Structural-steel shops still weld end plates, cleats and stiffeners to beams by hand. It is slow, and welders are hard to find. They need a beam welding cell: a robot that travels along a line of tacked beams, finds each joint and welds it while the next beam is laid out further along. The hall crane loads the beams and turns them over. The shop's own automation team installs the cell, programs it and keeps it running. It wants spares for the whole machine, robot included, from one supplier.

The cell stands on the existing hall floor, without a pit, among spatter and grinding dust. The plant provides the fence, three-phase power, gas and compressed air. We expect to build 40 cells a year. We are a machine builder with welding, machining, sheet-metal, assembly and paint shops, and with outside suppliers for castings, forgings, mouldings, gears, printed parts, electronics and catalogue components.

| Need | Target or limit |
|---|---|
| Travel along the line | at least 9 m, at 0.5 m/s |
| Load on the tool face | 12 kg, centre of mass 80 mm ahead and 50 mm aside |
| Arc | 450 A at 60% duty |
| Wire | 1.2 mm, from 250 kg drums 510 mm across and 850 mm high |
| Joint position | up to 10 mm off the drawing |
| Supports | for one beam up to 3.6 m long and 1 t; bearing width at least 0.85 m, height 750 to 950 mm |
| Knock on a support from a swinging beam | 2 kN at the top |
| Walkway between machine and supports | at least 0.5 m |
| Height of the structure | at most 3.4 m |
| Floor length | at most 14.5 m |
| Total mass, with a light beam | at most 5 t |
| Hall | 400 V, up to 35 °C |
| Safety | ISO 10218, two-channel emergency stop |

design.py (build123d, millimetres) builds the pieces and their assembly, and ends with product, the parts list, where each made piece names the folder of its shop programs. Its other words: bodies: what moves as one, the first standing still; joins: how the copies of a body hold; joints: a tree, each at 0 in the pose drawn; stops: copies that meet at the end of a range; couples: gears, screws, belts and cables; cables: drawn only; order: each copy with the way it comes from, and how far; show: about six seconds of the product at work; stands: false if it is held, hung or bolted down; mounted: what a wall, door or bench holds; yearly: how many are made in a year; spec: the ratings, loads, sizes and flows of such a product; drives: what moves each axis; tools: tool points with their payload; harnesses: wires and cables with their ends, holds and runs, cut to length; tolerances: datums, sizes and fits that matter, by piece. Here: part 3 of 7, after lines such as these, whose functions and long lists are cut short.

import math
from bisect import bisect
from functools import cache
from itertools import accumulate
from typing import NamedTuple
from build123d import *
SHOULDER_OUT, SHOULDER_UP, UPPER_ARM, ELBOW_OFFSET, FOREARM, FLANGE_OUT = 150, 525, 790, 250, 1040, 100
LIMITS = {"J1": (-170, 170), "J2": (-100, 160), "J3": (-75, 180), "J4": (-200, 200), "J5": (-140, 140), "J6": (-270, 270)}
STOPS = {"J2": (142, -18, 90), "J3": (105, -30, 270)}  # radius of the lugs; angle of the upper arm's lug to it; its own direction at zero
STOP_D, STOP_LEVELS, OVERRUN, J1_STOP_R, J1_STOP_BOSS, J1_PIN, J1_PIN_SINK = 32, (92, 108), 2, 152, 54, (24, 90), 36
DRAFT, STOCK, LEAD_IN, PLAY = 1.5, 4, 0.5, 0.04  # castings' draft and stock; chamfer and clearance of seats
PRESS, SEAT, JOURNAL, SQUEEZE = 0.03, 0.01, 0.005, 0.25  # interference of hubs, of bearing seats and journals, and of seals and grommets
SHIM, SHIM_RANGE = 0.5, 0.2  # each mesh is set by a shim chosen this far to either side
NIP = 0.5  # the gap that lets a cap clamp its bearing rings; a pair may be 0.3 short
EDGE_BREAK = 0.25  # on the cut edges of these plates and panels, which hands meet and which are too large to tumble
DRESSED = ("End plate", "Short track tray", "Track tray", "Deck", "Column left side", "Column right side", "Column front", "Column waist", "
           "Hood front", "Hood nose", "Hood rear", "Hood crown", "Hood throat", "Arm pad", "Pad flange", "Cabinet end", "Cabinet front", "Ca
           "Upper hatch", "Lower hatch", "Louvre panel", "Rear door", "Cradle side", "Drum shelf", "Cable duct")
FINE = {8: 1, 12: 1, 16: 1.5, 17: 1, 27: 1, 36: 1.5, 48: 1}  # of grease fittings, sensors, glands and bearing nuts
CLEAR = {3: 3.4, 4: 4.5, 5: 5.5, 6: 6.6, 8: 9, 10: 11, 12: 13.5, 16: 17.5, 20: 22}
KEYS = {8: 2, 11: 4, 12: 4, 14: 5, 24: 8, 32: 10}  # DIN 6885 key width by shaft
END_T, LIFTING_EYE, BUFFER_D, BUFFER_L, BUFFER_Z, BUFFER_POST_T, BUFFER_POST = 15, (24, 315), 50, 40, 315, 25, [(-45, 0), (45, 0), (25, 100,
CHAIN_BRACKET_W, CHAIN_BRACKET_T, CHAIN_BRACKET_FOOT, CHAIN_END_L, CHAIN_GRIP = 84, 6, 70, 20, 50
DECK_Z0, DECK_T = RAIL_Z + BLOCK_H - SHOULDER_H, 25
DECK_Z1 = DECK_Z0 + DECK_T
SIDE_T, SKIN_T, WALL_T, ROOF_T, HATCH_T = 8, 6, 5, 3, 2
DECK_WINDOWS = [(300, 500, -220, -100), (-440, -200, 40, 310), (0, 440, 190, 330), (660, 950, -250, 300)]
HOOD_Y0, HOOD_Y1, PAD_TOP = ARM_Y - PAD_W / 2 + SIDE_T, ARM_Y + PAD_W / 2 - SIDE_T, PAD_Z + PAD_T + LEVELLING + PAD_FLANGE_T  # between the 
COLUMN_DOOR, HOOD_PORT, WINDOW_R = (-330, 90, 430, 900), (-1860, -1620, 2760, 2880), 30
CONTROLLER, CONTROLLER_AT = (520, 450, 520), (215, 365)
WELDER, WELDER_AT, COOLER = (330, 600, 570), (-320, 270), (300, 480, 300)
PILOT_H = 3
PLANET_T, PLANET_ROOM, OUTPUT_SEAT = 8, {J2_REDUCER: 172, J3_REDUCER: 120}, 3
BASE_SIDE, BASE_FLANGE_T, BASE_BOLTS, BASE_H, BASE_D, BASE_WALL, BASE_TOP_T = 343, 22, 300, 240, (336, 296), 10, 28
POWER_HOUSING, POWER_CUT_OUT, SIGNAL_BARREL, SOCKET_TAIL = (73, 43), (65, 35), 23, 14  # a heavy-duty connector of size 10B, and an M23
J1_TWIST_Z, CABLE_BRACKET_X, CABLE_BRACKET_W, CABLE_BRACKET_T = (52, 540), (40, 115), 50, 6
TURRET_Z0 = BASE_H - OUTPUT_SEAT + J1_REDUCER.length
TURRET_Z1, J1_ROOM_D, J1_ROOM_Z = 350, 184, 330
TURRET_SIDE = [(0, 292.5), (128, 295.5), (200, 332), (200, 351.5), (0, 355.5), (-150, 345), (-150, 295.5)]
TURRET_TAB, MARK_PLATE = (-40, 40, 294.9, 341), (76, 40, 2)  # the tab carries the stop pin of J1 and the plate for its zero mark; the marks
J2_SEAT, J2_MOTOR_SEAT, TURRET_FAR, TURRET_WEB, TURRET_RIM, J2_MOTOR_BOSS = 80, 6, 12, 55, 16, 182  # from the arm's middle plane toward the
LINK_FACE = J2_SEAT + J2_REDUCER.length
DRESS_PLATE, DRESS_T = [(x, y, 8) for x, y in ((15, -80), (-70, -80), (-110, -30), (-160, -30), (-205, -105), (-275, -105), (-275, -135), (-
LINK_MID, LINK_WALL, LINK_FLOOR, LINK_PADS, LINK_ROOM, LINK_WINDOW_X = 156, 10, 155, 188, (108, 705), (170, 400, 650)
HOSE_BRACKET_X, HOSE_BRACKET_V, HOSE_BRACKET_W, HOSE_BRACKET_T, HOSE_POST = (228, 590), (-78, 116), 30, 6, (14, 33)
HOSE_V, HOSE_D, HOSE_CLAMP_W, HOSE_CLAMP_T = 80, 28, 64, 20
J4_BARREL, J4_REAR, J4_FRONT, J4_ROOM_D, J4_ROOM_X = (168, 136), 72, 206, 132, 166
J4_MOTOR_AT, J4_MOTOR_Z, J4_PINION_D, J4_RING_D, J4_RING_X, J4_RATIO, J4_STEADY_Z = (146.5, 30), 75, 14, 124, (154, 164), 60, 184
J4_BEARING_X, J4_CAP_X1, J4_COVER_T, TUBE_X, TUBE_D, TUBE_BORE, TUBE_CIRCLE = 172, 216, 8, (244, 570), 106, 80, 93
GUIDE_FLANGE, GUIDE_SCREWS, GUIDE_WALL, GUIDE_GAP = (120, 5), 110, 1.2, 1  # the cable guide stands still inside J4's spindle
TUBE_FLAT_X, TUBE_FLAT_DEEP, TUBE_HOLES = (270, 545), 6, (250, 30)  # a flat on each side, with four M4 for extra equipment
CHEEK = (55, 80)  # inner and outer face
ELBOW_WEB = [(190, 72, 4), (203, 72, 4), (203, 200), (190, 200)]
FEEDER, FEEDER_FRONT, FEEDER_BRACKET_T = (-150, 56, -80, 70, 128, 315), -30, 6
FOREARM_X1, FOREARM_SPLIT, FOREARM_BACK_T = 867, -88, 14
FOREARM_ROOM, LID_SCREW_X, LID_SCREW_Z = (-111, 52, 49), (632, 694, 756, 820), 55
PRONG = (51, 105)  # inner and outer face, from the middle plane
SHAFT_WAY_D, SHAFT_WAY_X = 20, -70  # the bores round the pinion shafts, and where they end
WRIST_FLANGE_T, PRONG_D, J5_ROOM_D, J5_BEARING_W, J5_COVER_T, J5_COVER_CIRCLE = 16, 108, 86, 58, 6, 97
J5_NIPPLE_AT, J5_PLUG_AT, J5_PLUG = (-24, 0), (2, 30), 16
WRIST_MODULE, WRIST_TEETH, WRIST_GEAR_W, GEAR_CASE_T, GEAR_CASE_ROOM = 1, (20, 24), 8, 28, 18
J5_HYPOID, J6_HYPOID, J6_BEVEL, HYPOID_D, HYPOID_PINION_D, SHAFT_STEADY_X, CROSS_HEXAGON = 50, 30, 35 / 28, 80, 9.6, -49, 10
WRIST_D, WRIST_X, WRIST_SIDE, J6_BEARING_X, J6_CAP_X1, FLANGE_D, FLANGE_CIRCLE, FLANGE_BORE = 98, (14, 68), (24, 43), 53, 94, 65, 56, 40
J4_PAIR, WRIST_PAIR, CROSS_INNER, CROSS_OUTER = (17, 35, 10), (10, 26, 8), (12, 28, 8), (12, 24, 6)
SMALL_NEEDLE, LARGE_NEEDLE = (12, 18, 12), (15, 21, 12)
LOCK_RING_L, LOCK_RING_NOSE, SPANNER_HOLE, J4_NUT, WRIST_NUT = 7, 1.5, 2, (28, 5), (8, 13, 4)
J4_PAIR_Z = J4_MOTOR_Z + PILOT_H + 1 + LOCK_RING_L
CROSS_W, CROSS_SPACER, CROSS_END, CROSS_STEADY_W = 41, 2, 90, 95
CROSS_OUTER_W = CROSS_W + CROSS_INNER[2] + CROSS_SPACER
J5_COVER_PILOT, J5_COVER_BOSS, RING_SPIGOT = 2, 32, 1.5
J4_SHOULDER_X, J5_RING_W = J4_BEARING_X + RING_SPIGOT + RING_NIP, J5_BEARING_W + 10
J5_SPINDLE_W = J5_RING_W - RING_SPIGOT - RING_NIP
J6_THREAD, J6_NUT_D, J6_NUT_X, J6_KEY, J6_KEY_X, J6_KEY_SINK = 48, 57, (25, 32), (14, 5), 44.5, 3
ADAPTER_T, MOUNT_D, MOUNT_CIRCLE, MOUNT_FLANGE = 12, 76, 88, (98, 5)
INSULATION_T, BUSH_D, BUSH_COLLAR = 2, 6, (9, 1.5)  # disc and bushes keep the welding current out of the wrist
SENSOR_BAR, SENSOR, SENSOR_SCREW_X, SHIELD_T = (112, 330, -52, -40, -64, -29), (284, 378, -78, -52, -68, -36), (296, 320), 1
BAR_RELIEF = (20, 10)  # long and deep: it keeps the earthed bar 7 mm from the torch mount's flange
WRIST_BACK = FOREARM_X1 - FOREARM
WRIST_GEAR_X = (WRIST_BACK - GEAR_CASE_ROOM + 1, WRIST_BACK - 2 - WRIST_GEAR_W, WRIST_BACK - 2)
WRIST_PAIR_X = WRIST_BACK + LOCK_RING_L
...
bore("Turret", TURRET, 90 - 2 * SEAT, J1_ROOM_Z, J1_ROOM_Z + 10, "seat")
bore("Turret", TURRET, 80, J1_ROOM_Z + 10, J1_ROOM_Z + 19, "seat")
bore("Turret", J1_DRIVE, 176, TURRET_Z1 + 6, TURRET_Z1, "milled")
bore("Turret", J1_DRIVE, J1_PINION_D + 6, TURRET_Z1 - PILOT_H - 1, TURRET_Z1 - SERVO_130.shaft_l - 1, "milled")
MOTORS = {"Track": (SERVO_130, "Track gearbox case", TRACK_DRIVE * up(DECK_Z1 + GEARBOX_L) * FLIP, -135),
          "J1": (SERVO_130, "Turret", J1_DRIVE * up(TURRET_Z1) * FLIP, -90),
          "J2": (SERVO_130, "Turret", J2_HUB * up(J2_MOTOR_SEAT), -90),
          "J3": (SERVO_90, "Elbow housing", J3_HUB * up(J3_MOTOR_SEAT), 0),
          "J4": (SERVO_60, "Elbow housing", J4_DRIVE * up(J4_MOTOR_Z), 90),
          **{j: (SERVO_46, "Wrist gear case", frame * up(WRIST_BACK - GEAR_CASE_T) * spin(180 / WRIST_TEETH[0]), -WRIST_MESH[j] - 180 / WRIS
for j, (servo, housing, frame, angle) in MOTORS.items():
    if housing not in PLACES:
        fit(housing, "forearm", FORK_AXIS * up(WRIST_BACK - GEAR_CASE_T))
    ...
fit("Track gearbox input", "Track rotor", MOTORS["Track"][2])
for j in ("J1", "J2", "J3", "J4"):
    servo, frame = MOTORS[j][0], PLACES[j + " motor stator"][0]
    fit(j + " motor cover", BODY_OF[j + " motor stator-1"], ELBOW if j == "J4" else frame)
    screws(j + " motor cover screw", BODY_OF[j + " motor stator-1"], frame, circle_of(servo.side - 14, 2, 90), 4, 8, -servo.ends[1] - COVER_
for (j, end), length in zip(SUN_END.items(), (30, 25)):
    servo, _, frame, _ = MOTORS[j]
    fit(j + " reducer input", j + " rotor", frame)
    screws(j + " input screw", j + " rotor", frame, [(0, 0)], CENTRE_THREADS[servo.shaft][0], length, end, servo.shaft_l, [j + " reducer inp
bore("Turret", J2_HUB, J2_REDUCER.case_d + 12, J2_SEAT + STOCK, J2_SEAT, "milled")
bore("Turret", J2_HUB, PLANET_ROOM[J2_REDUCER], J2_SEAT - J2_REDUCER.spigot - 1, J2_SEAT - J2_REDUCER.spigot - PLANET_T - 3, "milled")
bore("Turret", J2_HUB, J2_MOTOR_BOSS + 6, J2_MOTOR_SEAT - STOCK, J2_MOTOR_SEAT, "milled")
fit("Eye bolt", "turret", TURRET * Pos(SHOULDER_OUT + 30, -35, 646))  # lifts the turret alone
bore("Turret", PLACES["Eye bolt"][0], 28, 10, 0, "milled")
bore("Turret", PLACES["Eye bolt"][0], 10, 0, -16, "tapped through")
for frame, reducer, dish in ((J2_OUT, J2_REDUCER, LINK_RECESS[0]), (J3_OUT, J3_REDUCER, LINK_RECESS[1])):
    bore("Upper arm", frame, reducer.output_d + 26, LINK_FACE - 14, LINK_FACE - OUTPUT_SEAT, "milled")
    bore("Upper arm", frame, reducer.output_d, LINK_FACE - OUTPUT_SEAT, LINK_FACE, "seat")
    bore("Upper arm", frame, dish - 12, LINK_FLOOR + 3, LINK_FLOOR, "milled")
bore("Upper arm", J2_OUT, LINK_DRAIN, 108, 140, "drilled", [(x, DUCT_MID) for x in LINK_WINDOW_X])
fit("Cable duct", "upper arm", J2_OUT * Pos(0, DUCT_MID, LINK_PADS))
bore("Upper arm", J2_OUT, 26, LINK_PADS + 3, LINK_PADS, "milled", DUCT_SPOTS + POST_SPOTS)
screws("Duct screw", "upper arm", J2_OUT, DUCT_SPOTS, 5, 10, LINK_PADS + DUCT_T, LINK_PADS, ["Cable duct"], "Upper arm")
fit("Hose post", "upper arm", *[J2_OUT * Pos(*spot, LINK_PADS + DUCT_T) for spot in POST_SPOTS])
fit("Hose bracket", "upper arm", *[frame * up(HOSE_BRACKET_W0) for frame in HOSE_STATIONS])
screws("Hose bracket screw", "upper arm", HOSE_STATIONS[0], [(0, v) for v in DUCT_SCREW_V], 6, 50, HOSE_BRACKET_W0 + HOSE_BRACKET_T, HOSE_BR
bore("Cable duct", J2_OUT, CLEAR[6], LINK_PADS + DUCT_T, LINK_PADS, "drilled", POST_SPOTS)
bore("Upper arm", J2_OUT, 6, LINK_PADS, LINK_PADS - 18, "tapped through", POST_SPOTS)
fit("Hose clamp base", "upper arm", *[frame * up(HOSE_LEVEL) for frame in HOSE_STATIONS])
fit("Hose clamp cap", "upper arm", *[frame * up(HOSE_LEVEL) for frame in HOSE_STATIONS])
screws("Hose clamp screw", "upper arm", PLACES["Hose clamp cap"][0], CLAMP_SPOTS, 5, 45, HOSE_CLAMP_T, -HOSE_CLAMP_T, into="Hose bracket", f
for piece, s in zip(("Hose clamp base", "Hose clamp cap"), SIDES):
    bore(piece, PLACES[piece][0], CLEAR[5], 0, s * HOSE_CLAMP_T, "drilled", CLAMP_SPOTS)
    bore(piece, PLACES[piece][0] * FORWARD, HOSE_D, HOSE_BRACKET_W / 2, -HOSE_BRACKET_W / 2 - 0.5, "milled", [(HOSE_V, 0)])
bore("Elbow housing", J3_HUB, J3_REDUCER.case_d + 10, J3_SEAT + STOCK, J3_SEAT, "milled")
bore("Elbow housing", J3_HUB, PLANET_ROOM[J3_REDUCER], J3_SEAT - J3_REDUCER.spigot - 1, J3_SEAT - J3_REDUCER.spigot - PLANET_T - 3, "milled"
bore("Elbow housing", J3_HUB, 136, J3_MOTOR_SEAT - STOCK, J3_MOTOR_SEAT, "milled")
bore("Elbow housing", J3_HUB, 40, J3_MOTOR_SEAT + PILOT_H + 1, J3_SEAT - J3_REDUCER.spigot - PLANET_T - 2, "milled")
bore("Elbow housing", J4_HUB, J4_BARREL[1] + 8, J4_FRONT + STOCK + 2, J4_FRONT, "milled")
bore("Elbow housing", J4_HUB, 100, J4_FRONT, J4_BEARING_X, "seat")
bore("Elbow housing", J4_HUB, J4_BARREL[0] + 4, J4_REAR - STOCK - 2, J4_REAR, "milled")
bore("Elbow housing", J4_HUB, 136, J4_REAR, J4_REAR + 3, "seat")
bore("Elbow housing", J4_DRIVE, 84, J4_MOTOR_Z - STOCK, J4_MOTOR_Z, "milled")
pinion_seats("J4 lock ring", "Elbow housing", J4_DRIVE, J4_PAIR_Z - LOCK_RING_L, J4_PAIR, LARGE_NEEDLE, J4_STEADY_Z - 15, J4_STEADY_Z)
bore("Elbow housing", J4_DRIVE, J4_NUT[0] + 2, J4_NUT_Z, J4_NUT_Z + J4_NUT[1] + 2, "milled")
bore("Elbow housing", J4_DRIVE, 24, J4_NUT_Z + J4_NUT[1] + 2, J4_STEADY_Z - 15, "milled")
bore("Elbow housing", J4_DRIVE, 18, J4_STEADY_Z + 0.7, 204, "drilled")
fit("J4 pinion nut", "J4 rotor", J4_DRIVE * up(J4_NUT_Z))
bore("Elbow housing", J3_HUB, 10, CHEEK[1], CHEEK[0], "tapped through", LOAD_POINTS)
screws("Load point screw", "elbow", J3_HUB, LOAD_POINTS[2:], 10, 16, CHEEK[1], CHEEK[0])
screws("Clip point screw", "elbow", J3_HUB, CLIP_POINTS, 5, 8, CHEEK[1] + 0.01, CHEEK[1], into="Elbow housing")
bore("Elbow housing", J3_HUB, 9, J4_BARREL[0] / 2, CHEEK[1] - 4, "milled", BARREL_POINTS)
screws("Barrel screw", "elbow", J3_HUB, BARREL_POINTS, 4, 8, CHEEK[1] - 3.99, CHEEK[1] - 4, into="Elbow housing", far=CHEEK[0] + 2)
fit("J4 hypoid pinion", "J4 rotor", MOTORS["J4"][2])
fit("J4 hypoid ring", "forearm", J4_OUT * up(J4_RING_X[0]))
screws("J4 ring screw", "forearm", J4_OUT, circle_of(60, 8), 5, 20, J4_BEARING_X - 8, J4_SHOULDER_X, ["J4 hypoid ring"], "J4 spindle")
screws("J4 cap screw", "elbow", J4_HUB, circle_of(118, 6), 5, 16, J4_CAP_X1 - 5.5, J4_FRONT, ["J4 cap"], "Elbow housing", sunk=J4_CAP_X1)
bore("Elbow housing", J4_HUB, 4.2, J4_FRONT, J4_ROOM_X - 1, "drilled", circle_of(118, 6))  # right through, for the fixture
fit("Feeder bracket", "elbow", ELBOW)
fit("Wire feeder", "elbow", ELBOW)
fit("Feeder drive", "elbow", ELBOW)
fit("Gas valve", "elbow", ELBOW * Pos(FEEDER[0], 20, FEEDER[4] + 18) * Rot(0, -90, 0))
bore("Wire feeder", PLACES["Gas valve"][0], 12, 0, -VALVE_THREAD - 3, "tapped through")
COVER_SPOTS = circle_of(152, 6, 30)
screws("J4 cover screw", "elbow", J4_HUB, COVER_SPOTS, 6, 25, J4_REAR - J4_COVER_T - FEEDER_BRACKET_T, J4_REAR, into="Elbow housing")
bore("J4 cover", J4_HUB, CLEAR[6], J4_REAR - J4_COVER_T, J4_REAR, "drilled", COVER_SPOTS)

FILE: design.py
bore("Feeder bracket", J4_HUB, CLEAR[6], J4_REAR - J4_COVER_T - FEEDER_BRACKET_T, J4_REAR - J4_COVER_T, "drilled", COVER_SPOTS)
screws("Feeder screw", "elbow", ELBOW, grid(36, 80, (-115, 10)), 6, 20, FEEDER[4] - FEEDER_BRACKET_T, FEEDER[4], ["Feeder bracket"], "Wire feeder")
GUIDE_X = J4_REAR - J4_COVER_T - FEEDER_BRACKET_T
fit("J4 cable guide", "elbow", J4_HUB * up(GUIDE_X))
screws("Cable guide screw", "elbow", PLACES["J4 cable guide"][0], circle_of(GUIDE_SCREWS, 4), 4, 10, -GUIDE_FLANGE[1], 0, ["J4 cable guide"], "Feeder bracket", far=FEEDER_BRACKET_T, kind="ISO7380")
screws("Spindle screw", "forearm", J4_OUT, circle_of(TUBE_CIRCLE, 8), 5, 25, TUBE_X[0] - 14, TUBE_X[0], ["J4 spindle"], "Forearm tube", sunk=218)
for side in (HOME, FLIP):
    flat = FORE * Pos(sum(TUBE_FLAT_X) / 2, 0, 0) * NEAR * side * up(TUBE_D / 2)
    recess("Forearm tube", flat, TUBE_FLAT_X[1] - TUBE_FLAT_X[0], 70, 10, TUBE_FLAT_DEEP)
    bore("Forearm tube", flat, 4, -TUBE_FLAT_DEEP, -TUBE_FLAT_DEEP - 6, "tapped", grid(*TUBE_HOLES))
dowels("Spindle dowel", "forearm", J4_OUT, circle_of(TUBE_CIRCLE, 1, 112.5), 5, TUBE_X[0], "J4 spindle", "Forearm tube")
dowels("Tube dowel", "forearm", J4_OUT, circle_of(TUBE_CIRCLE, 1, 90), 4, TUBE_X[1], "Forearm tube", "Forearm")
screws("Tube screw", "forearm", J4_OUT, polar(TUBE_CIRCLE, [a + b for a in (0, 180) for b in (-60, -25, 25, 60)]), 5, 25, TUBE_X[1] + FOREARM_BACK_T, TUBE_X[1], into="Forearm tube")
bore("Forearm", J4_OUT, CLEAR[5], TUBE_X[1], TUBE_X[1] + FOREARM_BACK_T, "drilled", [tuple(point(J4_OUT.inverse() * place, 0, 0, 0))[:2] for place in PLACES["Tube screw"]])
bore("Forearm", J4_OUT, 85, TUBE_X[1], TUBE_X[1] + 3, "seat")
bore("Forearm", J4_OUT, 74, TUBE_X[1] + 3, TUBE_X[1] + FOREARM_BACK_T + 1, "milled")
screws("Lid screw", "forearm", FORE * NEAR, [(x, s * LID_SCREW_Z) for x in LID_SCREW_X for s in SIDES], 4, 16, 8 - FOREARM_SPLIT, -FOREARM_SPLIT, ["Forearm lid"], "Forearm", sunk=120)

# ---- J5 and J6
screws("Wrist body screw", "forearm", FORK_AXIS, [(y, s * z) for y, z in ((-66, 55), (-28, 55), (10, 55), (46, 44)) for s in SIDES], 5, 25, WRIST_BACK + WRIST_FLANGE_T, WRIST_BACK, ["Wrist body"], "Forearm")
pin_pair("Wrist", "forearm", FORK_AXIS, [(-47, 55), (-9, -55)], WRIST_BACK, "Forearm", "Wrist body")
screws("Gear case screw", "forearm", FORK_AXIS, [(-36, 40), (-36, -40), (-97, 38), (-99, -38)], 4, 35, WRIST_BACK - GEAR_CASE_T, WRIST_BACK, ["Wrist gear case"], "Wrist body")
pin_pair("Gear case", "forearm", FORK_AXIS, [(-38, 26), (-38, -26)], WRIST_BACK, "Wrist gear case", "Wrist body")

for j, frame in WRIST_SHAFT.items():
    fit(j + " hypoid pinion", j + " shaft", frame * up(WRIST_PAIR_X))
    gear_on("Wrist gear", j + " shaft", frame)
    fit("Wrist gear nut", j + " shaft", frame * up(WRIST_GEAR_X[1]) * FLIP)
    gear_on("Wrist pinion", j + " rotor", WRIST_DRIVE[j] * spin(180 / WRIST_TEETH[0]))
    bore("Wrist gear case", frame, 30, WRIST_BACK, WRIST_BACK - GEAR_CASE_ROOM, "milled")
    bore("Wrist gear case", WRIST_DRIVE[j], 24, WRIST_BACK, WRIST_BACK - GEAR_CASE_T + PILOT_H, "milled")
    pinion_seats("Wrist lock ring", "Wrist body", frame, WRIST_BACK, WRIST_PAIR, SMALL_NEEDLE, SHAFT_WAY_X, SHAFT_STEADY_X)
    bore("Wrist body", frame, SHAFT_WAY_D, WRIST_PAIR_X + 2 * WRIST_PAIR[2], SHAFT_WAY_X, "milled")
    bore("Wrist body", frame, SMALL_NEEDLE[0] + 1, SHAFT_STEADY_X + 0.7, -28, "drilled")
bore("Wrist body", J5_HUB, PRONG_D + 20, PRONG[1] + STOCK + 1, PRONG[1], "milled")
bore("Wrist body", J5_HUB, J5_ROOM_D, PRONG[1], J5_RING_W - NIP, "seat")
bore("Wrist body", J5_HUB, 65, J5_RING_W - NIP, J5_BEARING_W, "seat")
bore("Wrist body", J5_HUB, 60, J5_BEARING_W, PRONG[0] - 1, "seat")
fit("J5 cover", "forearm", J5_HUB * up(PRONG[1]))
bore("J5 cover", J5_HUB, LARGE_NEEDLE[1] - PRESS, CROSS_STEADY_W, CROSS_STEADY_W + LARGE_NEEDLE[2] + 1, "seat")
screws("J5 cover screw", "forearm", J5_HUB, circle_of(J5_COVER_CIRCLE, 8, 22.5), 4, 10, PRONG[1] + 2, PRONG[1], ["J5 cover"], "Wrist body", sunk=PRONG[1] + J5_COVER_T)
screws("J5 retainer screw", "forearm", J5_HUB, circle_of(74, 8, 22.5), 3, 8, J5_RING_W + 2, J5_RING_W - NIP, ["J5 retainer"], "Wrist body", sunk=73)
fit("J5 hypoid ring", "wrist", J5_OUT * up(J5_RING_W))
screws("J5 ring screw", "wrist", J5_OUT, circle_of(32, 6), 4, 16, J5_RING_W + 6, J5_SPINDLE_W, ["J5 hypoid ring"], "J5 spindle")
pin_pair("J5 ring", "wrist", J5_OUT * up(J5_SPINDLE_W) * FLIP, circle_of(32, 2, -30), 0, "J5 hypoid ring", "J5 spindle", (9, 7))
screws("J5 spindle screw", "wrist", J5_OUT, polar(76, (55, 105, 155, 205, 255, 305)), 4, 10, WRIST_SIDE[1] + 3, WRIST_SIDE[1], ["J5 spindle"], "Wrist housing", sunk=50)
bore("Wrist housing", J5_OUT, 100, PRONG[0], WRIST_SIDE[1], "milled")
bore("Wrist housing", J5_OUT, 60, WRIST_SIDE[1], 29.5, "seat")
bore("Wrist housing", J6_HUB, WRIST_D + 4, WRIST_X[1] + STOCK + 1, WRIST_X[1], "milled")
bore("Wrist housing", J6_HUB, 80, WRIST_X[1], J6_BEARING_X, "seat")
bore("Wrist housing", J6_HUB, 74, J6_BEARING_X, 21, "milled")
bore("Wrist housing", J6_HUB, 52, 21, 17, "seat")
bore("Wrist housing", J6_HUB, 47, 17, WRIST_X[0] - 3, "milled")
fit("J6 bevel pinion", "J6 cross shaft", J5_OUT)
fit("J6 hypoid ring", "J6 cross shaft", J5_OUT)
screws("J6 ring screw", "J6 cross shaft", J5_OUT, [(0, 0)], 4, 16, CROSS_END + 8, CROSS_END, ["J6 hypoid ring"], "J6 bevel pinion", sunk=CROSS_STEADY_W + LARGE_NEEDLE[2])
# The nut clamps bevel ring, shim and inner ring against the flange's shoulder: friction bears 130 N m, and the key backs it
fit("J6 bevel ring", "flange", J6_OUT)
fit("J6 key", "flange", facing(J6_OUT, (25 - J6_KEY_SINK, 0, J6_KEY_X), X, Z))
recess("Tool flange", PLACES["J6 key"][0] * up(J6_KEY_SINK), *J6_KEY, J6_KEY[1] / 2, J6_KEY_SINK)
bore("J6 nut", J6_OUT, SPANNER_HOLE, *J6_NUT_X, "drilled", circle_of((J6_THREAD + J6_NUT_D) / 2, 8))
screws("J6 cap screw", "wrist", J6_HUB, circle_of(89, 8, 22.5), 3, 14, 75, WRIST_X[1], ["J6 cap"], "Wrist housing")
fit("Flange liner", "flange", PLACES["Tool flange"][0])

# ---- Grease: each gear room has a nipple and, across the gears from it, a plug that is taken out while it is filled
for fitting, x in zip(("Grease nipple", "Grease plug"), row(152, 2)):
    grease_port(fitting, "Turret", TURRET * NEAR * Pos(x, 318, 120), 76, 28)
for frame in (J2_OUT, J3_OUT):
    grease_port("Grease plug", "Upper arm", frame * up(LINK_FLOOR), LINK_FLOOR - LINK_FACE)
grease_port("Grease nipple", "Elbow housing", J3_HUB * Pos(100, ELBOW_OFFSET, CHEEK[1] - 1), 15, 6)
for fitting, spot, d in (("Grease nipple", J5_NIPPLE_AT, 8), ("Wrist grease plug", J5_PLUG_AT, J5_PLUG)):
    grease_port(fitting, "J5 cover", J5_HUB * Pos(*spot, PRONG[1] + J5_COVER_T), J5_COVER_T + J5_COVER_PILOT, d=d)
# The nipples of J2 and J3 under the motor covers, the plug of J4, and that of J6, whose room is filled through J5's
for host, j, spot in (("Turret", "J2", (0, 77)), ("Elbow housing", "J3", (-54, 0))):
    (reducer, case, *_), face = REDUCERS[j], MOTORS[j][2]
    grease_port("Grease nipple", host, face * Pos(*spot, 0) * FLIP, round((case.position - face.position).length) - reducer.spigot - PLANET_T - 2)
grease_port("Grease plug", "Elbow housing", J3_HUB * Pos(120, ELBOW_OFFSET, 1 - CHEEK[1]) * FLIP, 15, 6)
grease_port("Grease plug", "Wrist housing", J5_OUT * Pos(42, 0, 2 - WRIST_D / 2) * FLIP, 14, 3)

# ---- Hard stops just beyond each end of J1, J2 and J3: soft steel pins on J1, cast lugs on the others
for host, frame in (("Base", BASE * Pos(0, J1_STOP_R, BASE_H)), ("Turret", TURRET * Pos(0, -J1_STOP_R, TURRET_Z0) * FLIP)):
    fit("J1 stop pin", BODY_OF[host + "-1"], frame * up(-J1_PIN_SINK))
    bore(host, frame, J1_PIN[0], 0, -J1_PIN_SINK - 1, "reamed")
bore("Base", BASE, J1_STOP_BOSS + 4, BASE_H + STOCK, BASE_H, "milled", [(0, J1_STOP_R)])
fit("J1 mark plate", "turret", TURRET * NEAR * Pos(0, TURRET_Z0 + 10, J1_STOP_R + J1_STOP_BOSS / 2))
screws("Mark plate screw", "turret", PLACES["J1 mark plate"][0], [(x, -3) for x in row(MARK_PLATE[0] - 20, 2)], 4, 8, MARK_PLATE[2], 0, ["J1 mark plate"], "Turret", kind="ISO7380")


def stop_lugs(j):
    """Where the upper arm's lug and the housing's two stand, each about the joint's axis."""
    r, lead, heading = STOPS[j]
    beyond = OVERRUN + 2 * math.degrees(math.asin(STOP_D / 2 / r))
    return polar(2 * r, [heading - 90 + lead])[0], polar(2 * r, [heading + lead - limit - s * beyond for limit, s in zip(LIMITS[j], SIDES)])


# ---- Torch and seam finder; the flange has eight M4 on a 56 circle within a 65 pilot
ADAPTER_X = (FLANGE_OUT - 2, FLANGE_OUT + ADAPTER_T)
fit("Torch adapter", "flange", J6_OUT * up(ADAPTER_X[0]))
for piece in ("Torch mount", "Torch neck", "Torch nozzle", "Contact tip", "Seam finder", "Sensor bar", "Spatter shield"):
    fit(piece, "flange", TOOL)
bore("Torch adapter", J6_OUT, FLANGE_D, ADAPTER_X[0], FLANGE_OUT, "seat")
bore("Torch adapter", J6_OUT, FLANGE_BORE, ADAPTER_X[1], FLANGE_OUT - 1, "milled")
screws("Flange screw", "flange", J6_OUT, circle_of(FLANGE_CIRCLE, 8, 22.5), 4, 14, FLANGE_OUT + 7, FLANGE_OUT, ["Torch adapter"], "Tool flange", sunk=ADAPTER_X[1])
dowels("Flange dowel", "flange", J6_OUT, circle_of(FLANGE_CIRCLE, 1), 4, FLANGE_OUT, "Tool flange", "Torch adapter")
MOUNT_X, MOUNT_SPOTS = (ADAPTER_X[1] + INSULATION_T, ADAPTER_X[1] + INSULATION_T + MOUNT_FLANGE[1]), circle_of(MOUNT_CIRCLE, 4, -10)
fit("Insulating disc", "flange", J6_OUT * up(ADAPTER_X[1]))
fit("Insulating bush", "flange", *[J6_OUT * Pos(*spot, MOUNT_X[1]) for spot in MOUNT_SPOTS])
for piece in ("Insulating disc", "Torch mount"):
    bore(piece, J6_OUT, BUSH_D + 0.1, MOUNT_X[1], ADAPTER_X[1], "drilled", MOUNT_SPOTS)
screws("Torch screw", "flange", J6_OUT, MOUNT_SPOTS, 4, 20, MOUNT_X[1] + BUSH_COLLAR[1], ADAPTER_X[1], into="Torch adapter", far=ADAPTER_X[0])
screws("Sensor bar screw", "flange", J6_OUT, [(-46, -58), (-46, -45)], 5, 20, ADAPTER_X[0] + 5, ADAPTER_X[1], ["Torch adapter"], "Sensor bar", sunk=ADAPTER_X[0])
recess("Sensor bar", TOOL * Pos(SENSOR_BAR[0], sum(SENSOR_BAR[2:4]) / 2, SENSOR_BAR[5]), 2 * BAR_RELIEF[0], 24, 5, BAR_RELIEF[1])
SENSOR_SPOTS = [(x, -50) for x in SENSOR_SCREW_X]
screws("Sensor screw", "flange", TOOL * NEAR, SENSOR_SPOTS, 4, 35, SHIELD_T - SENSOR[2], -SENSOR[3], ["Seam finder", "Spatter shield"], "Sensor bar", far=-SENSOR_BAR[3])

# ---- Bearings (kind, bore, outside, width, place, body of the outer and of the inner ring) and lip seals
BEARINGS = {
    "J1 gear bearing": ("deep groove ball bearing 6814", 70, 90, 10, [TURRET * up(J1_ROOM_Z)], "turret", "J1 centre gear"),
    "J4 bearing": ("angular contact ball bearing 71914, preloaded pair", 70, 100, 16, [J4_HUB * up(J4_BEARING_X + x) for x in (0, 16)], "elbow", "forearm"),
    "J4 pinion bearing": ("angular contact ball bearing 7003 A, preloaded pair", *J4_PAIR, [J4_DRIVE * up(J4_PAIR_Z + z) for z in (0, J4_PAIR[2])], "elbow", "J4 rotor"),
    "J5 bearing": ("preloaded crossed roller ring RB 4010", 40, 65, 10, [J5_HUB * up(J5_BEARING_W)], "forearm", "wrist"),
    "J6 bearing": ("preloaded crossed roller ring RB 5013", 50, 80, 13, [J6_HUB * up(J6_BEARING_X)], "wrist", "flange"),
    "Bevel pinion bearing": ("angular contact ball bearing 7001 A", *CROSS_INNER, [J5_OUT * up(CROSS_W)], "wrist", "J6 cross shaft"),
    "Cross shaft bearing": ("angular contact ball bearing 7901 A5", *CROSS_OUTER, [J5_OUT * up(CROSS_OUTER_W)], "wrist", "J6 cross shaft"),
    **{j + " rear bearing": ("angular contact ball bearing 7000 A, preloaded pair", *WRIST_PAIR, [frame * up(WRIST_PAIR_X + x) for x in (0, WRIST_PAIR[2])], "forearm", j + " shaft")
       for j, frame in WRIST_SHAFT.items()}}
for piece, (*_, places, outer, inner) in BEARINGS.items():
    fit(piece + " outer ring", outer, *places)
    fit(piece + " inner ring", inner, *places)
NEEDLES = {"J4 needle bearing": (*LARGE_NEEDLE, J4_DRIVE * up(J4_STEADY_Z) * FLIP, "Elbow housing"), "Cover needle bearing": (*LARGE_NEEDLE, J5_HUB * up(CROSS_STEADY_W), "J5 cover"),
           **{j + " needle bearing": (*SMALL_NEEDLE, frame * up(SHAFT_STEADY_X) * FLIP, "Wrist body") for j, frame in WRIST_SHAFT.items()}}

# A shim behind every hypoid and bevel gear sets its mounting distance and backlash; the spacer sets the preload of the cross shaft's pair
SHIMS = {"J4 pinion shim": (J4_PAIR[0], 22, SHIM, J4_DRIVE * up(J4_PAIR_Z - SHIM), "J4 hypoid pinion"), "J4 ring shim": (70, 78, SHIM, J4_OUT * up(J4_BEARING_X - SHIM), "J4 hypoid ring"),
         **{j + " pinion shim": (WRIST_PAIR[0], 14, SHIM, frame * up(WRIST_PAIR_X + 2 * WRIST_PAIR[2]), j + " hypoid pinion") for j, frame in WRIST_SHAFT.items()},
         "J5 ring shim": (40, 47, SHIM, J5_OUT * up(J5_RING_W), "J5 hypoid ring"), "J6 ring shim": (CROSS_OUTER[0], 15, SHIM, J5_OUT * up(CROSS_OUTER_W + CROSS_OUTER[2]), "J6 hypoid ring"),
         "Bevel pinion shim": (CROSS_INNER[0], 17, SHIM, J5_OUT * up(CROSS_W - SHIM), "J6 bevel pinion"), "Bevel ring shim": (50, 59, SHIM, J6_OUT * up(J6_BEARING_X - SHIM), "J6 bevel ring"),
         "Cross shaft spacer": (CROSS_OUTER[0], 15, CROSS_SPACER, J5_OUT * up(CROSS_OUTER_W - CROSS_SPACER), "J6 bevel pinion")}
SEALS = {"J1 seal": (60, 80, 8, TURRET * up(J1_ROOM_Z + 19) * FLIP, "Turret"), "J4 front seal": (80, 95, 8, J4_HUB * up(J4_CAP_X1) * FLIP, "J4 cap"),
         "J4 rear seal": (50, 62, 7, J4_HUB * up(67), "J4 cover"), "J5 seal": (45, 60, 6, J5_HUB * up(PRONG[0] + 0.5), "Wrist body"),
         "J6 front seal": (65, 75, 8, J6_HUB * up(J6_CAP_X1) * FLIP, "J6 cap"), "J6 rear seal": (45, 52, 4, J6_HUB * up(17), "Wrist housing")}
for piece, (*_, place, housing) in (NEEDLES | SHIMS | SEALS).items():
    fit(piece, BODY_OF[housing + "-1"], place)

# ---- Cable clamps on studs, and the sockets of bought units
CLAMPS, HOLDS, SOCKETS = {}, {}, {}


def clamp(key, host, frame, d, stand, through):
    """A clamp whose stud stands on the frame's origin, in a wall of that thickness."""
    CLAMPS[name := f"Cable clamp {d} x {stand}"] = (d, stand)
    fit(name, BODY_OF[host + "-1"], frame)
    HOLDS[key] = ({"by": f"{name}-{len(PLACES[name])}", "at": point(frame, 0, 0, stand), "along": way(frame, 1, 0, 0)}, host)
    if through:
        bore(host, frame, 6, 0, -through, "tapped through")


def panel(piece, frame, **ports):
    """The sockets on one face of a unit: (x, y, diameter or sides, kind)."""
    SOCKETS.update({key.replace("_", " "): (piece, frame * Pos(x, y, SOCKET_L), d, by) for key, (x, y, d, by) in ports.items()})


def flange_top(y):
    """The cast top of the turret's flange, which falls to both sides."""
    (edge, low), (_, ridge) = TURRET_SIDE[3 if y > 0 else 5], TURRET_SIDE[4]
    return TURRET * up(ridge) * Rot(math.degrees(math.atan((low - ridge) / edge)), 0, 0)


fit("Dress plate", "turret", DRESS := flange_top(-1))
screws("Dress plate screw", "turret", DRESS, [(-132, -48), (-95, -98)], 8, 30, DRESS_T, 0, ["Dress plate"], "Turret", far=-56)
clamp("anchor", "Chain anchor", PLACES["Chain anchor"][0] * Pos(CHAIN_GRIP, 0, CHAIN_BRACKET_T), SUPPLY_D, 70, CHAIN_BRACKET_T)
clamp("tow", "Deck", facing(PLACES["Tow arm"][0], (CHAIN_GRIP, 0, 0), -Z, X), SUPPLY_D, 148, DECK_T)
clamp("deck", "Deck", Pos(270, -130, DECK_Z1), SUPPLY_D, 70, DECK_T)
for end in ("anchor", "tow"):
    HOLDS[end][0]["along"] = -X
clamp("base", "Cable bracket", facing(BASE, (CABLE_BRACKET_X[0], 0, J1_TWIST_Z[0]), -X, Z), 18, CABLE_BRACKET_X[0], CABLE_BRACKET_T)
clamp("wing", "Turret", WING := facing(TURRET, (0, -TURRET_WEB, J1_TWIST_Z[1]), Y, Z), 18, TURRET_WEB, 0)
bore("Turret", WING, 6, 0, -9, "tapped")
clamp("turret", "Dress plate", facing(DRESS, (-10, -100, DRESS_T), Z, -Y), 18, 28, DRESS_T)
clamp("shoulder", "Dress plate", DRESS * Pos(-55, -185, DRESS_T) * spin(195), 31, 28, DRESS_T)
clamp("J2 lead", "Turret", facing(flange_top(1), (60, 150, 0), Z, X), 8, 28, 56)
clamp("turret hoses", "Dress plate", facing(DRESS, (-258, DRESS_PLATE[5][1], DRESS_T / 2), Y, (1, 0, 1.2)), 31, 40, 0)
bore("Dress plate", PLACES["Cable clamp 31 x 40"][0], 6, 0, -9, "tapped")
clamp("hood", "Hood rear", facing(HOME, (420, HOOD_Y1, 2720), -Y, -Z), 31, 120, SIDE_T)
for key, z, d, stand in (("elbow", 122, 23, 40), ("elbow hoses", 170, 28, 40), ("elbow control", 84, CONTROL_D, 40)):
    clamp(key, "Elbow housing", facing(ELBOW, (ELBOW_WEB[1][0] - 0.6, -30, z), X, Y), d, stand, 12)
for k, frame in enumerate(PLACES["Hose bracket"]):
    clamp(f"control {k + 1}", "Hose bracket", frame * Pos(0, -68, HOSE_BRACKET_T), CONTROL_D, 18, HOSE_BRACKET_T * (k == 0))
    HOLDS[f"hoses {k + 1}"] = ({"by": f"Hose clamp cap-{k + 1}", "at": point(PLACES["Hose clamp cap"][k], 0, HOSE_V, 0), "along": way(frame, 1, 0, 0)}, None)
clamp("bore", "Feeder bracket", facing(ELBOW, (10, 66, FEEDER[4]), Z, -Y), 10, 120, FEEDER_BRACKET_T)
clamp("forearm", "Forearm", facing(FORE, (630, -16, -FOREARM_ROOM[2]), Z, X), 10, 28, 13)
clamp("sensor lead", "Forearm", facing(FORE, (765, 14, -FOREARM_ROOM[2]), Z, X), 5, 28, 13)
clamp("mount", "Torch mount", facing(TOOL, (205, -MOUNT_D / 2, 0), -Y, (0.2, 0, -1)), 12, 18, 7)
fit("Sensor gland", "forearm", GLAND := FORE * Pos(830, 51.5, 49.5) * Rot(-55, 0, 0))
bore("Forearm", GLAND, 16, 0, -19, "tapped through", pitches=FINE)
HOLDS["gland"] = ({"by": "Sensor gland-1", "at": point(GLAND, 0, 0, 12), "along": way(GLAND, 0, 0, 1)}, None)
GROMMETS = {"roof": ("Cabinet roof", Pos(150, -170, roof_at(-170)[0]) * Rot(-roof_at(-170)[1], 0, 0), ROOF_T),
            "stop": ("Column left side", COLUMN_LEFT * Pos(-60, 1200, 0), SIDE_T), "air": ("Column left side", COLUMN_LEFT * Pos(-420, 2490, 0), SIDE_T), "wire": ("Column left side", COLUMN_LEFT * Pos(-370, 2545, 0), SIDE_T)}
for wall, frame, t in GROMMETS.values():
    fit("Grommet", "carriage", frame)
    bore(wall, frame, GROMMET_D, 0, -t - 1, "drilled")
# Grommet strip on the windows where cables lie: window, plate's thickness, side of the lip
LINERS = {"Inlet grommet": (INLET, END_T, 1), "Deck grommet": (DECK_WINDOWS[0], DECK_T, -1), "Door grommet": (COLUMN_DOOR, SIDE_T, -1), "Port grommet": (HOOD_PORT, SIDE_T, -1)}
for piece, wall in zip(LINERS, ("End plate", "Deck", "Column left side", "Column left side")):
    fit(piece, BODY_OF[wall + "-1"], PLACES[wall][0])
# The paint is masked under each earth bolt; its head is drawn without the lug's thickness
screws("Earth bolt", "frame", PLACES["End plate"][0], [TRACK_EARTH_AT], 12, 20, END_T, END_T - 1, kind="ISO4017")
RETURN_SPOTS = [(0, y) for y in row(RETURN_PITCH, 2)]
bore("End plate", PLACES["End plate"][0], 12, 0, END_T, "tapped through", [TRACK_EARTH_AT, *[(RETURN_AT[0], RETURN_AT[1] + y) for _, y in RETURN_SPOTS]])
for link, seat in (("frame", PLACES["End plate"][0] * Pos(*RETURN_AT, END_T)), ("carriage", DECK_RETURN := Pos(*DECK_RETURN_AT, DECK_Z1) * spin(90))):
    fit("Return insulator", link, *[seat * Pos(*spot, 0) for spot in RETURN_SPOTS])
    fit("Return bar", link, seat * up(INSULATOR[1]))
    screws("Return bolt", link, seat * up(INSULATOR[1]), RETURN_SPOTS, 12, 20, RETURN_BAR[2], 0, ["Return bar"] * (link == "frame"), kind="ISO4017")
bore("Deck", DECK_RETURN, 12, 0, -DECK_T, "tapped through", RETURN_SPOTS)
bore("Return insulator", PLACES["Return insulator"][0], 12, INSULATOR[1], INSULATOR[1] - 17, "tapped through")
screws("Earth bolt", "carriage", HOME, [DECK_EARTH_AT], 12, 20, DECK_Z1, DECK_Z0, kind="ISO4017")
bore("Deck", HOME, 12, DECK_Z1, DECK_Z0, "tapped through", [DECK_EARTH_AT])

POWER_PLUG = "heavy-duty 31"
panel("Robot controller", PLACES["Robot controller"][0] * NEAR * up(CONTROLLER[1] / 2), mains=(-100, 100, 44, "M40 4"), network=(-160, 140, 18, "M12 8"), guard=(-160, 80, 18, "M12 8"),
      arm_power=(130, 440, POWER_HOUSING, POWER_PLUG), arm_signal=(200, 380, 28, "M23 24"), track_power=(-220, 350, 28, "M23 6"), track_signal=(-170, 350, 22, "M17 6"),
      stop_loop=(20, 470, 18, "M12 4"), service=(-40, 470, 18, "M12 5"), weld_bus=(-220, 470, 18, "M12 8"), pendant=(205, 270, 28, "M23 12"), bond=(205, 40, 16, "ferrule"),
      seam_data=(215, 480, 18, "M12 8"), assist_out=(150, 320, 18, "M12 4"))
panel("Robot controller", PLACES["Robot controller"][0] * up(CONTROLLER[2]), overtravel=(-200, -20, 18, "M12 4"), flow_input=(-200, -110, 18, "M12 4"), collision_input=(-150, -190, 18, "M12 4"),
      fan_outlet=(150, -60, 22, "M17 4"))
panel("Cabinet fan", PLACES["Cabinet fan"][0] * up(-30) * FLIP, fan=(-122, 122, 22, "M17 4"))
panel("Welding source", PLACES["Welding source"][0] * NEAR * up(WELDER[1] / 2), welder_mains=(110, 120, 44, "M40 4"), gas_in=(50, 120, 12, "fitting"), work=(-20, 120, 30, "mould"),
      electrode=(0, 500, 30, "mould"), gas_out=(-50, 500, 12, "fitting"), air_in=(20, 70, 18, "fitting"), air_service=(120, 540, 18, "fitting"),
      feeder_control=(55, 500, 28, "M23 12"), collision_out=(120, 380, 18, "M12 4"), robot_bus=(120, 440, 18, "M12 8"), cooler_out=(70, 545, 22, "M17 4"))
panel("Water cooler", PLACES["Water cooler"][0] * NEAR * up(COOLER[1] / 2), flow=(0, 60, 16, "fitting"), back_flow=(-40, 60, 16, "fitting"), cooler_in=(90, 110, 22, "M17 4"), flow_switch=(110, 190, 18, "M12 4"))
panel("Torch service unit", PLACES["Torch service unit"][0] * up(-130) * FLIP, reamer=(30, -65, 18, "M12 5"), reamer_air=(68, -30, 18, "fitting"),
      close_valve=(-30, -60, 8, "fitting"), open_valve=(-15, -85, 8, "fitting"))
panel("Torch service unit", PLACES["Torch service unit"][0] * up(-15) * FLIP, close_cutter=(-155, -75, 8, "fitting"), open_cutter=(-135, -55, 8, "fitting"))
panel("Torch service unit", facing(PLACES["Torch service unit"][0], (0, 130, 0), Y, X), air_out=(60, -120, 12, "fitting"))
panel("Wire feeder", ELBOW * FORWARD * up(MANIFOLD[1]), feeder_weld=(110, 175, 24, "mould"), feeder_flow=(132, 195, 14, "fitting"), feeder_back_flow=(134, 165, 14, "fitting"),
      feeder_gas=(110, 205, 10, "fitting"), feeder_air=(90, 195, 10, "fitting"), feeder=(92, 143, 28, "M23 12"), feeder_data=(130, 140, 18, "M12 8"))
panel("Wire feeder", J4_HUB * up(FEEDER_FRONT), torch_socket=(0, 0, 30, "fitting"), sensor_socket=(13, 21, 12, "M8 6"))
panel("Wire feeder", facing(ELBOW, (FEEDER[0], 0, 0), -X, Z), blast_port=(ELBOW_OFFSET + 40, 20, 12, "fitting"), valve_socket=(FEEDER[4] + 18, -30, 12, "M8 3"))
panel("Gas valve", PLACES["Gas valve"][0] * up(92), blast=(0, 0, 12, "fitting"))
panel("Feed assist", PLACES["Feed assist"][0] * FLIP, assist=(-30, -30, 18, "M12 4"))
panel("Seam finder", facing(TOOL, (SENSOR[0], 0, 0), -X, Z), sensor=(-52, -66, 12, "M8 6"))


# ================================================================ Modelling helpers
CUT, KEEP = Mode.SUBTRACT, Mode.INTERSECT


def cross_section(x, y0, y1, z0, z1, n, mid, slope, side):
    """The outline across X at x: y0 to y1 wide at height mid, z0 to z1 high. n: 2 an ellipse, 3 full, 6 nearly square; (above, below) if they differ. Both halves lean in from mid by slope, the draft."""
    y, half, edges = (y0 + y1) / 2, (y1 - y0) / 2, []
    for high, power in zip((z1 - mid, z0 - mid), n if isinstance(n, tuple) else (n, n)):
        if abs(high) < 1e-6:
            edges.append(Edge.make_line((x, y1, mid), (x, y0, mid)))
            continue
        lean = min(slope * abs(high), 0.6 * half)
        turns = [k * math.pi / 400 for k in range(401)]
        rise = [abs(math.sin(t)) ** (2 / power) if 0 < k < 400 else 0 for k, t in enumerate(turns)]
        fine = [Vector(x, y + (half - lean * r) * math.copysign(abs(math.cos(t)) ** (2 / power), math.cos(t)), mid + high * r) for t, r in zip(turns, rise)]
        run = [0, *accumulate((b - a).length for a, b in zip(fine, fine[1:]))]
        spots = [(bisect(run, s := run[-1] * k / 12) - 1, s) for k in range(1, 12)]
        points = [fine[0], *(fine[i] + (fine[i + 1] - fine[i]) * ((s - run[i]) / (run[i + 1] - run[i])) for i, s in spots), fine[-1]]
        ways = [Vector(0, -lean, way * high).normalized() * (run[-1] / 12) for way in (1, -1)]
        edges.append(Edge.make_spline(points, ways, parameters=list(range(13)), scale=False))
    return Wire([edges[side < 0], Edge.make_line((x, y0, mid), (x, y1, mid))] if side else edges)


def rounded(s, depth, how):
    """Rows that close the end s over depth: a "dome", a barrel about "y" or "z" (which narrows at its tip, for draft), or "flat" with an edge of that radius."""
    x, y0, y1, z0, z1, n, mid = s
    y, out = (y0 + y1) / 2, []
    for f in (0.12, 0.2, 0.3, 0.4, 0.5, 0.6, 0.7, 0.8, 0.87, 0.93, 0.97, 0.99, 1):
        fy, fz = {"dome": (f, f), "y": (1, f), "z": (f, 1 - (1 - f) ** 4 * 1.3), "flat": (1, 1)}[how]
        edge = abs(depth) * (1 - f) * (how == "flat")
        out.append((x + depth * (1 - math.sqrt(1 - f * f)), y + (y0 - y) * fy + edge, y + (y1 - y) * fy - edge, mid + (z0 - mid) * fz + edge, mid + (z1 - mid) * fz - edge, n, mid))
    return out


def even(rows):
    """Rows at even steps, on curves that pass through the given ones and never overshoot them: a loft through uneven sections bulges."""
    flat = [(*r[:5], *(r[5] if isinstance(r[5], tuple) else (r[5], r[5])), r[6]) for r in rows]
    steps = [math.hypot(b[0] - a[0], max(abs(v - u) for u, v in zip(a[1:5], b[1:5]))) for a, b in zip(flat, flat[1:])]
    rates = [[(v - u) / h for u, v in zip(a, b)] for a, b, h in zip(flat, flat[1:], steps)]
    slopes = [rates[0], *([2 * p * q / (p + q) if p * q > 0 else 0 for p, q in zip(a, b)] for a, b in zip(rates, rates[1:])), rates[-1]]
    out, count = [], min(max(round(sum(steps) / 15), 20), 40)
    for i in range(count):
        s, k = i * sum(steps) / (count - 1), 0
        while k < len(steps) - 1 and s > steps[k]:
            s, k = s - steps[k], k + 1
        t, h = s / steps[k], steps[k]
        r = [(1 + 2 * t) * (1 - t) ** 2 * a + t * (1 - t) ** 2 * h * p + t * t * (3 - 2 * t) * b + t * t * (t - 1) * h * q for a, b, p, q in zip(flat[k], flat[k + 1], slopes[k], slopes[k + 1])]
        out.append((*r[:5], (r[5], r[6]), r[7]))
    return out


def laid(rows, wall, start, end, past):
    rows = [(*r[:5], r[5] if len(r) > 5 else 2.5, r[6] if len(r) > 6 else (r[3] + r[4]) / 2) for r in rows]
    if wall:
        slope = lambda k, i: (rows[min(k + 1, len(rows) - 1)][i] - rows[max(k - 1, 0)][i]) / (rows[min(k + 1, len(rows) - 1)][0] - rows[max(k - 1, 0)][0])
        rows = [(r[0], *(r[i] + wall * math.hypot(1, slope(k, i)) * (1 if i % 2 else -1) for i in range(1, 5)), *r[5:]) for k, r in enumerate(rows)]
    for way, how in ((1, start), (-1, end)):
        first, rest = (rows[0], rows[1:]) if way > 0 else (rows[-1], rows[-2::-1])
        first = (first[0] + way * (wall if how else -past * bool(wall)), *first[1:])
        rows = ((rounded(first, way * max(how[0] - wall, 1), how[1]) if how else [first]) + rest)[::way]
    return even(rows)


def body(rows, wall=0.0, start=None, end=None, side=0, past=1.0, draft=1.5, at=Plane.XY):
    """A smooth solid along X through rows (x, y0, y1, z0, z1, n, mid); n and mid may be left off; mid = z0 (a flat bottom) is for solid bodies with square or dome ends only.
    start, end: (depth, "dome", "y", "z" or "flat") closes that end inside the first or last x, round or with an edge radius, and the next row lies further in than depth; None cuts it square and leaves it open.
    With wall: the room inside, which runs past an open end. side: 1 or -1 gives only what lies above or below mid; a room then reaches 1 past it, so that a half shell is the one less the other. at: where X, Y and Z lie."""
    rows = [(*r[:6], r[6] - side * bool(wall)) for r in laid(rows, wall, start, end, past)]
    near = [(rows[max(k - 1, 0)], rows[min(k + 1, len(rows) - 1)]) for k in range(len(rows))]
    steep = [min(math.hypot(1, max(abs(b[1] - a[1]), abs(b[2] - a[2])) / (b[0] - a[0])), 4) for a, b in near]
    return Solid.make_loft([at * cross_section(*r, math.tan(math.radians(draft)) * s, side) for r, s in zip(rows, steep)])


def outline(corners):
    """A face from corners (x, y) or (x, y, radius)."""
    spots, edges, ends = [Vector(*c[:2]) for c in corners], [], []
    for k, corner in enumerate(corners):
        p = spots[k]
        a, b = (spots[k - 1] - p).normalized(), (spots[(k + 1) % len(spots)] - p).normalized()
        r, half = corner[2] if len(corner) > 2 else 0, math.radians(a.get_angle(b)) / 2
        ends.append((p + a * r / math.tan(half), p + b * r / math.tan(half)))
        if r:
            edges.append(Edge.make_three_point_arc(ends[-1][0], p + (a + b).normalized() * (r / math.sin(half) - r), ends[-1][1]))
    edges += [Edge.make_line(ends[k - 1][1], ends[k][0]) for k in range(len(ends)) if (ends[k - 1][1] - ends[k][0]).length > 1e-6]
    return Face(Wire.combine(edges)[0])


def oblong(x0, x1, y0, y1, r=0):
    return [(x0, y0, r), (x1, y0, r), (x1, y1, r), (x0, y1, r)]


def centred(w, h, r=0, at=(0, 0)):
    return oblong(at[0] - w / 2, at[0] + w / 2, at[1] - h / 2, at[1] + h / 2, r)


def beside(path, t, closed=False):
    """The same corners, t to the left."""
    spots, out = [Vector(*c[:2]) for c in path], []
    for k, corner in enumerate(path):
        a, b = spots[k] - spots[k - 1], spots[(k + 1) % len(spots)] - spots[k]
        a, b = (v.normalized() for v in ((b, b) if k == 0 and not closed else (a, a) if k == len(path) - 1 and not closed else (a, b)))
        p = spots[k] + Vector(-a.Y - b.Y, a.X + b.X) * t / (1 + a.dot(b))
        out.append((p.X, p.Y, max(corner[2] - t * math.copysign(1, a.cross(b).Z), 1) if corner[2:] and corner[2] else 0))
    return out


def strip(path, t):
    """The section of a bent or rolled sheet whose one face follows the path."""
    return list(path) + beside(path, t)[::-1]


def slab(corners, start, end, on=Plane.XY, mode=Mode.ADD, draft=0):
    """An outline, extruded along the plane's normal from one level to another."""
    face = outline(corners)
    if face.normal_at().Z * (end - start) < 0:
        face = -face
    return extrude(on.offset(start) * face, abs(end - start), taper=draft, mode=mode)


def block(x0, x1, y0, y1, z0, z1, r=0, mode=Mode.ADD):
    return slab(oblong(x0, x1, y0, y1, r), z0, z1, mode=mode)


def lathe(profile, on=Plane.XY, at=(0, 0), mode=Mode.ADD):
    """A profile of (diameter, level) or (diameter, level, radius), revolved about the plane's normal."""
    frame = on.location * Pos(*at, 0)
    return revolve(frame * NEAR * outline([(d / 2, *rest) for d, *rest in profile]), Axis(frame.position, on.z_dir), mode=mode)


def disc(d, start, end, on=Plane.XY, at=(0, 0), mode=Mode.ADD):
    return discs(d, start, end, [at], on, mode)


def discs(d, start, end, spots, on=Plane.XY, mode=Mode.ADD):
    return add([Solid.make_cylinder(d / 2, abs(end - start), Plane(on.location * Pos(*spot, min(start, end)))) for spot in spots], mode=mode)


def hexagon(across):
    return circle_of(across / math.cos(math.pi / 6), 6)


def broken(profile):
    """A turned profile with a chamfer on each outside corner."""
    spots, out = [Vector(d / 2, level) for d, level in profile], []
    for k, p in enumerate(spots):
        a, b = (p - spots[k - 1]).normalized(), (spots[(k + 1) % len(spots)] - p).normalized()
        out += [p - a * LEAD_IN, p + b * LEAD_IN] if a.cross(b).Z > 0.9 else [p]
    return [(2 * p.X, p.Y) for p in out]


def pilot_depth(hole):
    """How deep the tap drill's full diameter goes."""
    return hole.depth + 2 * hole.pitch


def hole_shape(hole):
    r, deep, tip = hole.d / 2, hole.depth, math.tan(math.radians(20))
    side = [(r, 0), (r, -deep), (0, -deep)]
    if hole.kind == "seat":
        side[:1] = [(r + LEAD_IN, 0), (r, -LEAD_IN)]
    if hole.kind == "tapped":
        core = r - hole.pitch / 2
        side[2:] = [(core, -deep), (core, -pilot_depth(hole)), (0, -pilot_depth(hole) - core * tip)]
    return Plane(hole.at, z_dir=hole.out) * Solid.revolve(NEAR * outline([(0, 0), *side]), 360, Axis.Z)


def drill(name):
    """Cuts the recesses, bores, seats and screw holes of the named piece."""
    for on, w, h, r, depth in RECESSES.get(name, []):
        slab(centred(w, h, r), 0, -depth, on, CUT)
    if name in HOLES:
        add([hole_shape(hole) for hole in HOLES[name]], mode=CUT)


def key_top(shaft):
    return shaft / 2 + 0.4 * KEYS[shaft]


def key(shaft, start, end, mode=Mode.ADD):
    """A parallel key toward +x; cut, its keyway."""
    gap = mode == CUT
    block(0, key_top(shaft) + 0.2 * gap, *row(KEYS[shaft] - 0.02 * (not gap), 2), start, end, mode=mode)


def gear_face(module, teeth):
    """Involute teeth of 20 degrees, the first on +x."""
    pitch, pressure = module * teeth / 2, math.radians(20)
    base, root, tip = pitch * math.cos(pressure), pitch - 1.25 * module, pitch + 1.1 * module
    involute = lambda a: math.tan(a) - a
    half = lambda r: (math.pi / 2 - BACKLASH) / teeth + involute(pressure) - involute(math.acos(min(base / r, 1)))
    foot, edges = max(base, root), []
    for k in range(teeth):
        spot = lambda r, s, n=k: Vector(r * math.cos(a := 2 * math.pi * n / teeth + s * half(r)), r * math.sin(a))
        for s in SIDES:
            edges.append(Edge.make_three_point_arc(spot(foot, s), spot(pitch, s), spot(tip, s)))
            if foot > root:
                edges.append(Edge.make_line(spot(root, s), spot(foot, s)))
        edges += [Edge.make_line(spot(tip, -1), spot(tip, 1)), Edge.make_line(spot(root, 1), spot(root, -1, k + 1))]
    return Face(Wire.combine(edges)[0])


def turned_profile(name):
    return [(d, level - start_of(name)) for d, level in broken(TURNED[name])]


def teeth_span(name):
    """From where to where a gear has its teeth, in its own coordinates."""
    tip = max(d for d, _ in TURNED[name])
    return [level - start_of(name) for d, level in TURNED[name] if d == tip]


def turned(name):
    """A turned piece with its teeth, keyway and holes."""
    with BuildPart() as piece:
        lathe(profile := turned_profile(name))
        if name in GEARS:
            module, teeth, *_ = GEARS[name]
            length = max(level for _, level in profile)
            extrude(gear_face(module, teeth), length, dir=(0, 0, 1), mode=KEEP)
            if (shaft := TURNED[name][-1][0]) in KEYS:
                key(shaft, 0, length, CUT)
        drill(name)
    return piece.part


def break_edges(flat):
    """Breaks the cut edges on both faces of a flat piece."""
    chamfer(flat.faces().filter_by(Plane.XY).edges(), EDGE_BREAK)


def plate(name, corners, t, windows=(), start=0):
    """A flat piece with its windows and holes."""
    with BuildPart() as piece:
        slab(corners, start, start + t)
        for window in windows:
            slab(window, start, start + t, mode=CUT)
        if name in DRESSED:
            break_edges(piece)
        drill(name)
    return piece.part


def tube(size, start, end, on=Plane.YZ):
    """A length of hollow section, with corners of twice the wall."""
    w, h, wall = size
    slab(centred(w, h, 2 * wall), start, end, on)
    slab(centred(w - 2 * wall, h - 2 * wall, wall), start, end, on, CUT)


def sawn(name, size, length):
    with BuildPart() as piece:
        tube(size, -length / 2, length / 2)
        drill(name)
    return piece.part


def hat(w, h, lip, t):
    return [(-w / 2 - lip, 0), (-w / 2 + t, 0, 2 * t), (-w / 2 + t, h - t, 4 * t), (w / 2 - t, h - t, 4 * t), (w / 2 - t, 0, 2 * t), (w / 2 + lip, 0)]


def trough(w, h, r):
    return [(-w / 2, h), (-w / 2, 0, r), (w / 2, 0, r), (w / 2, h)]
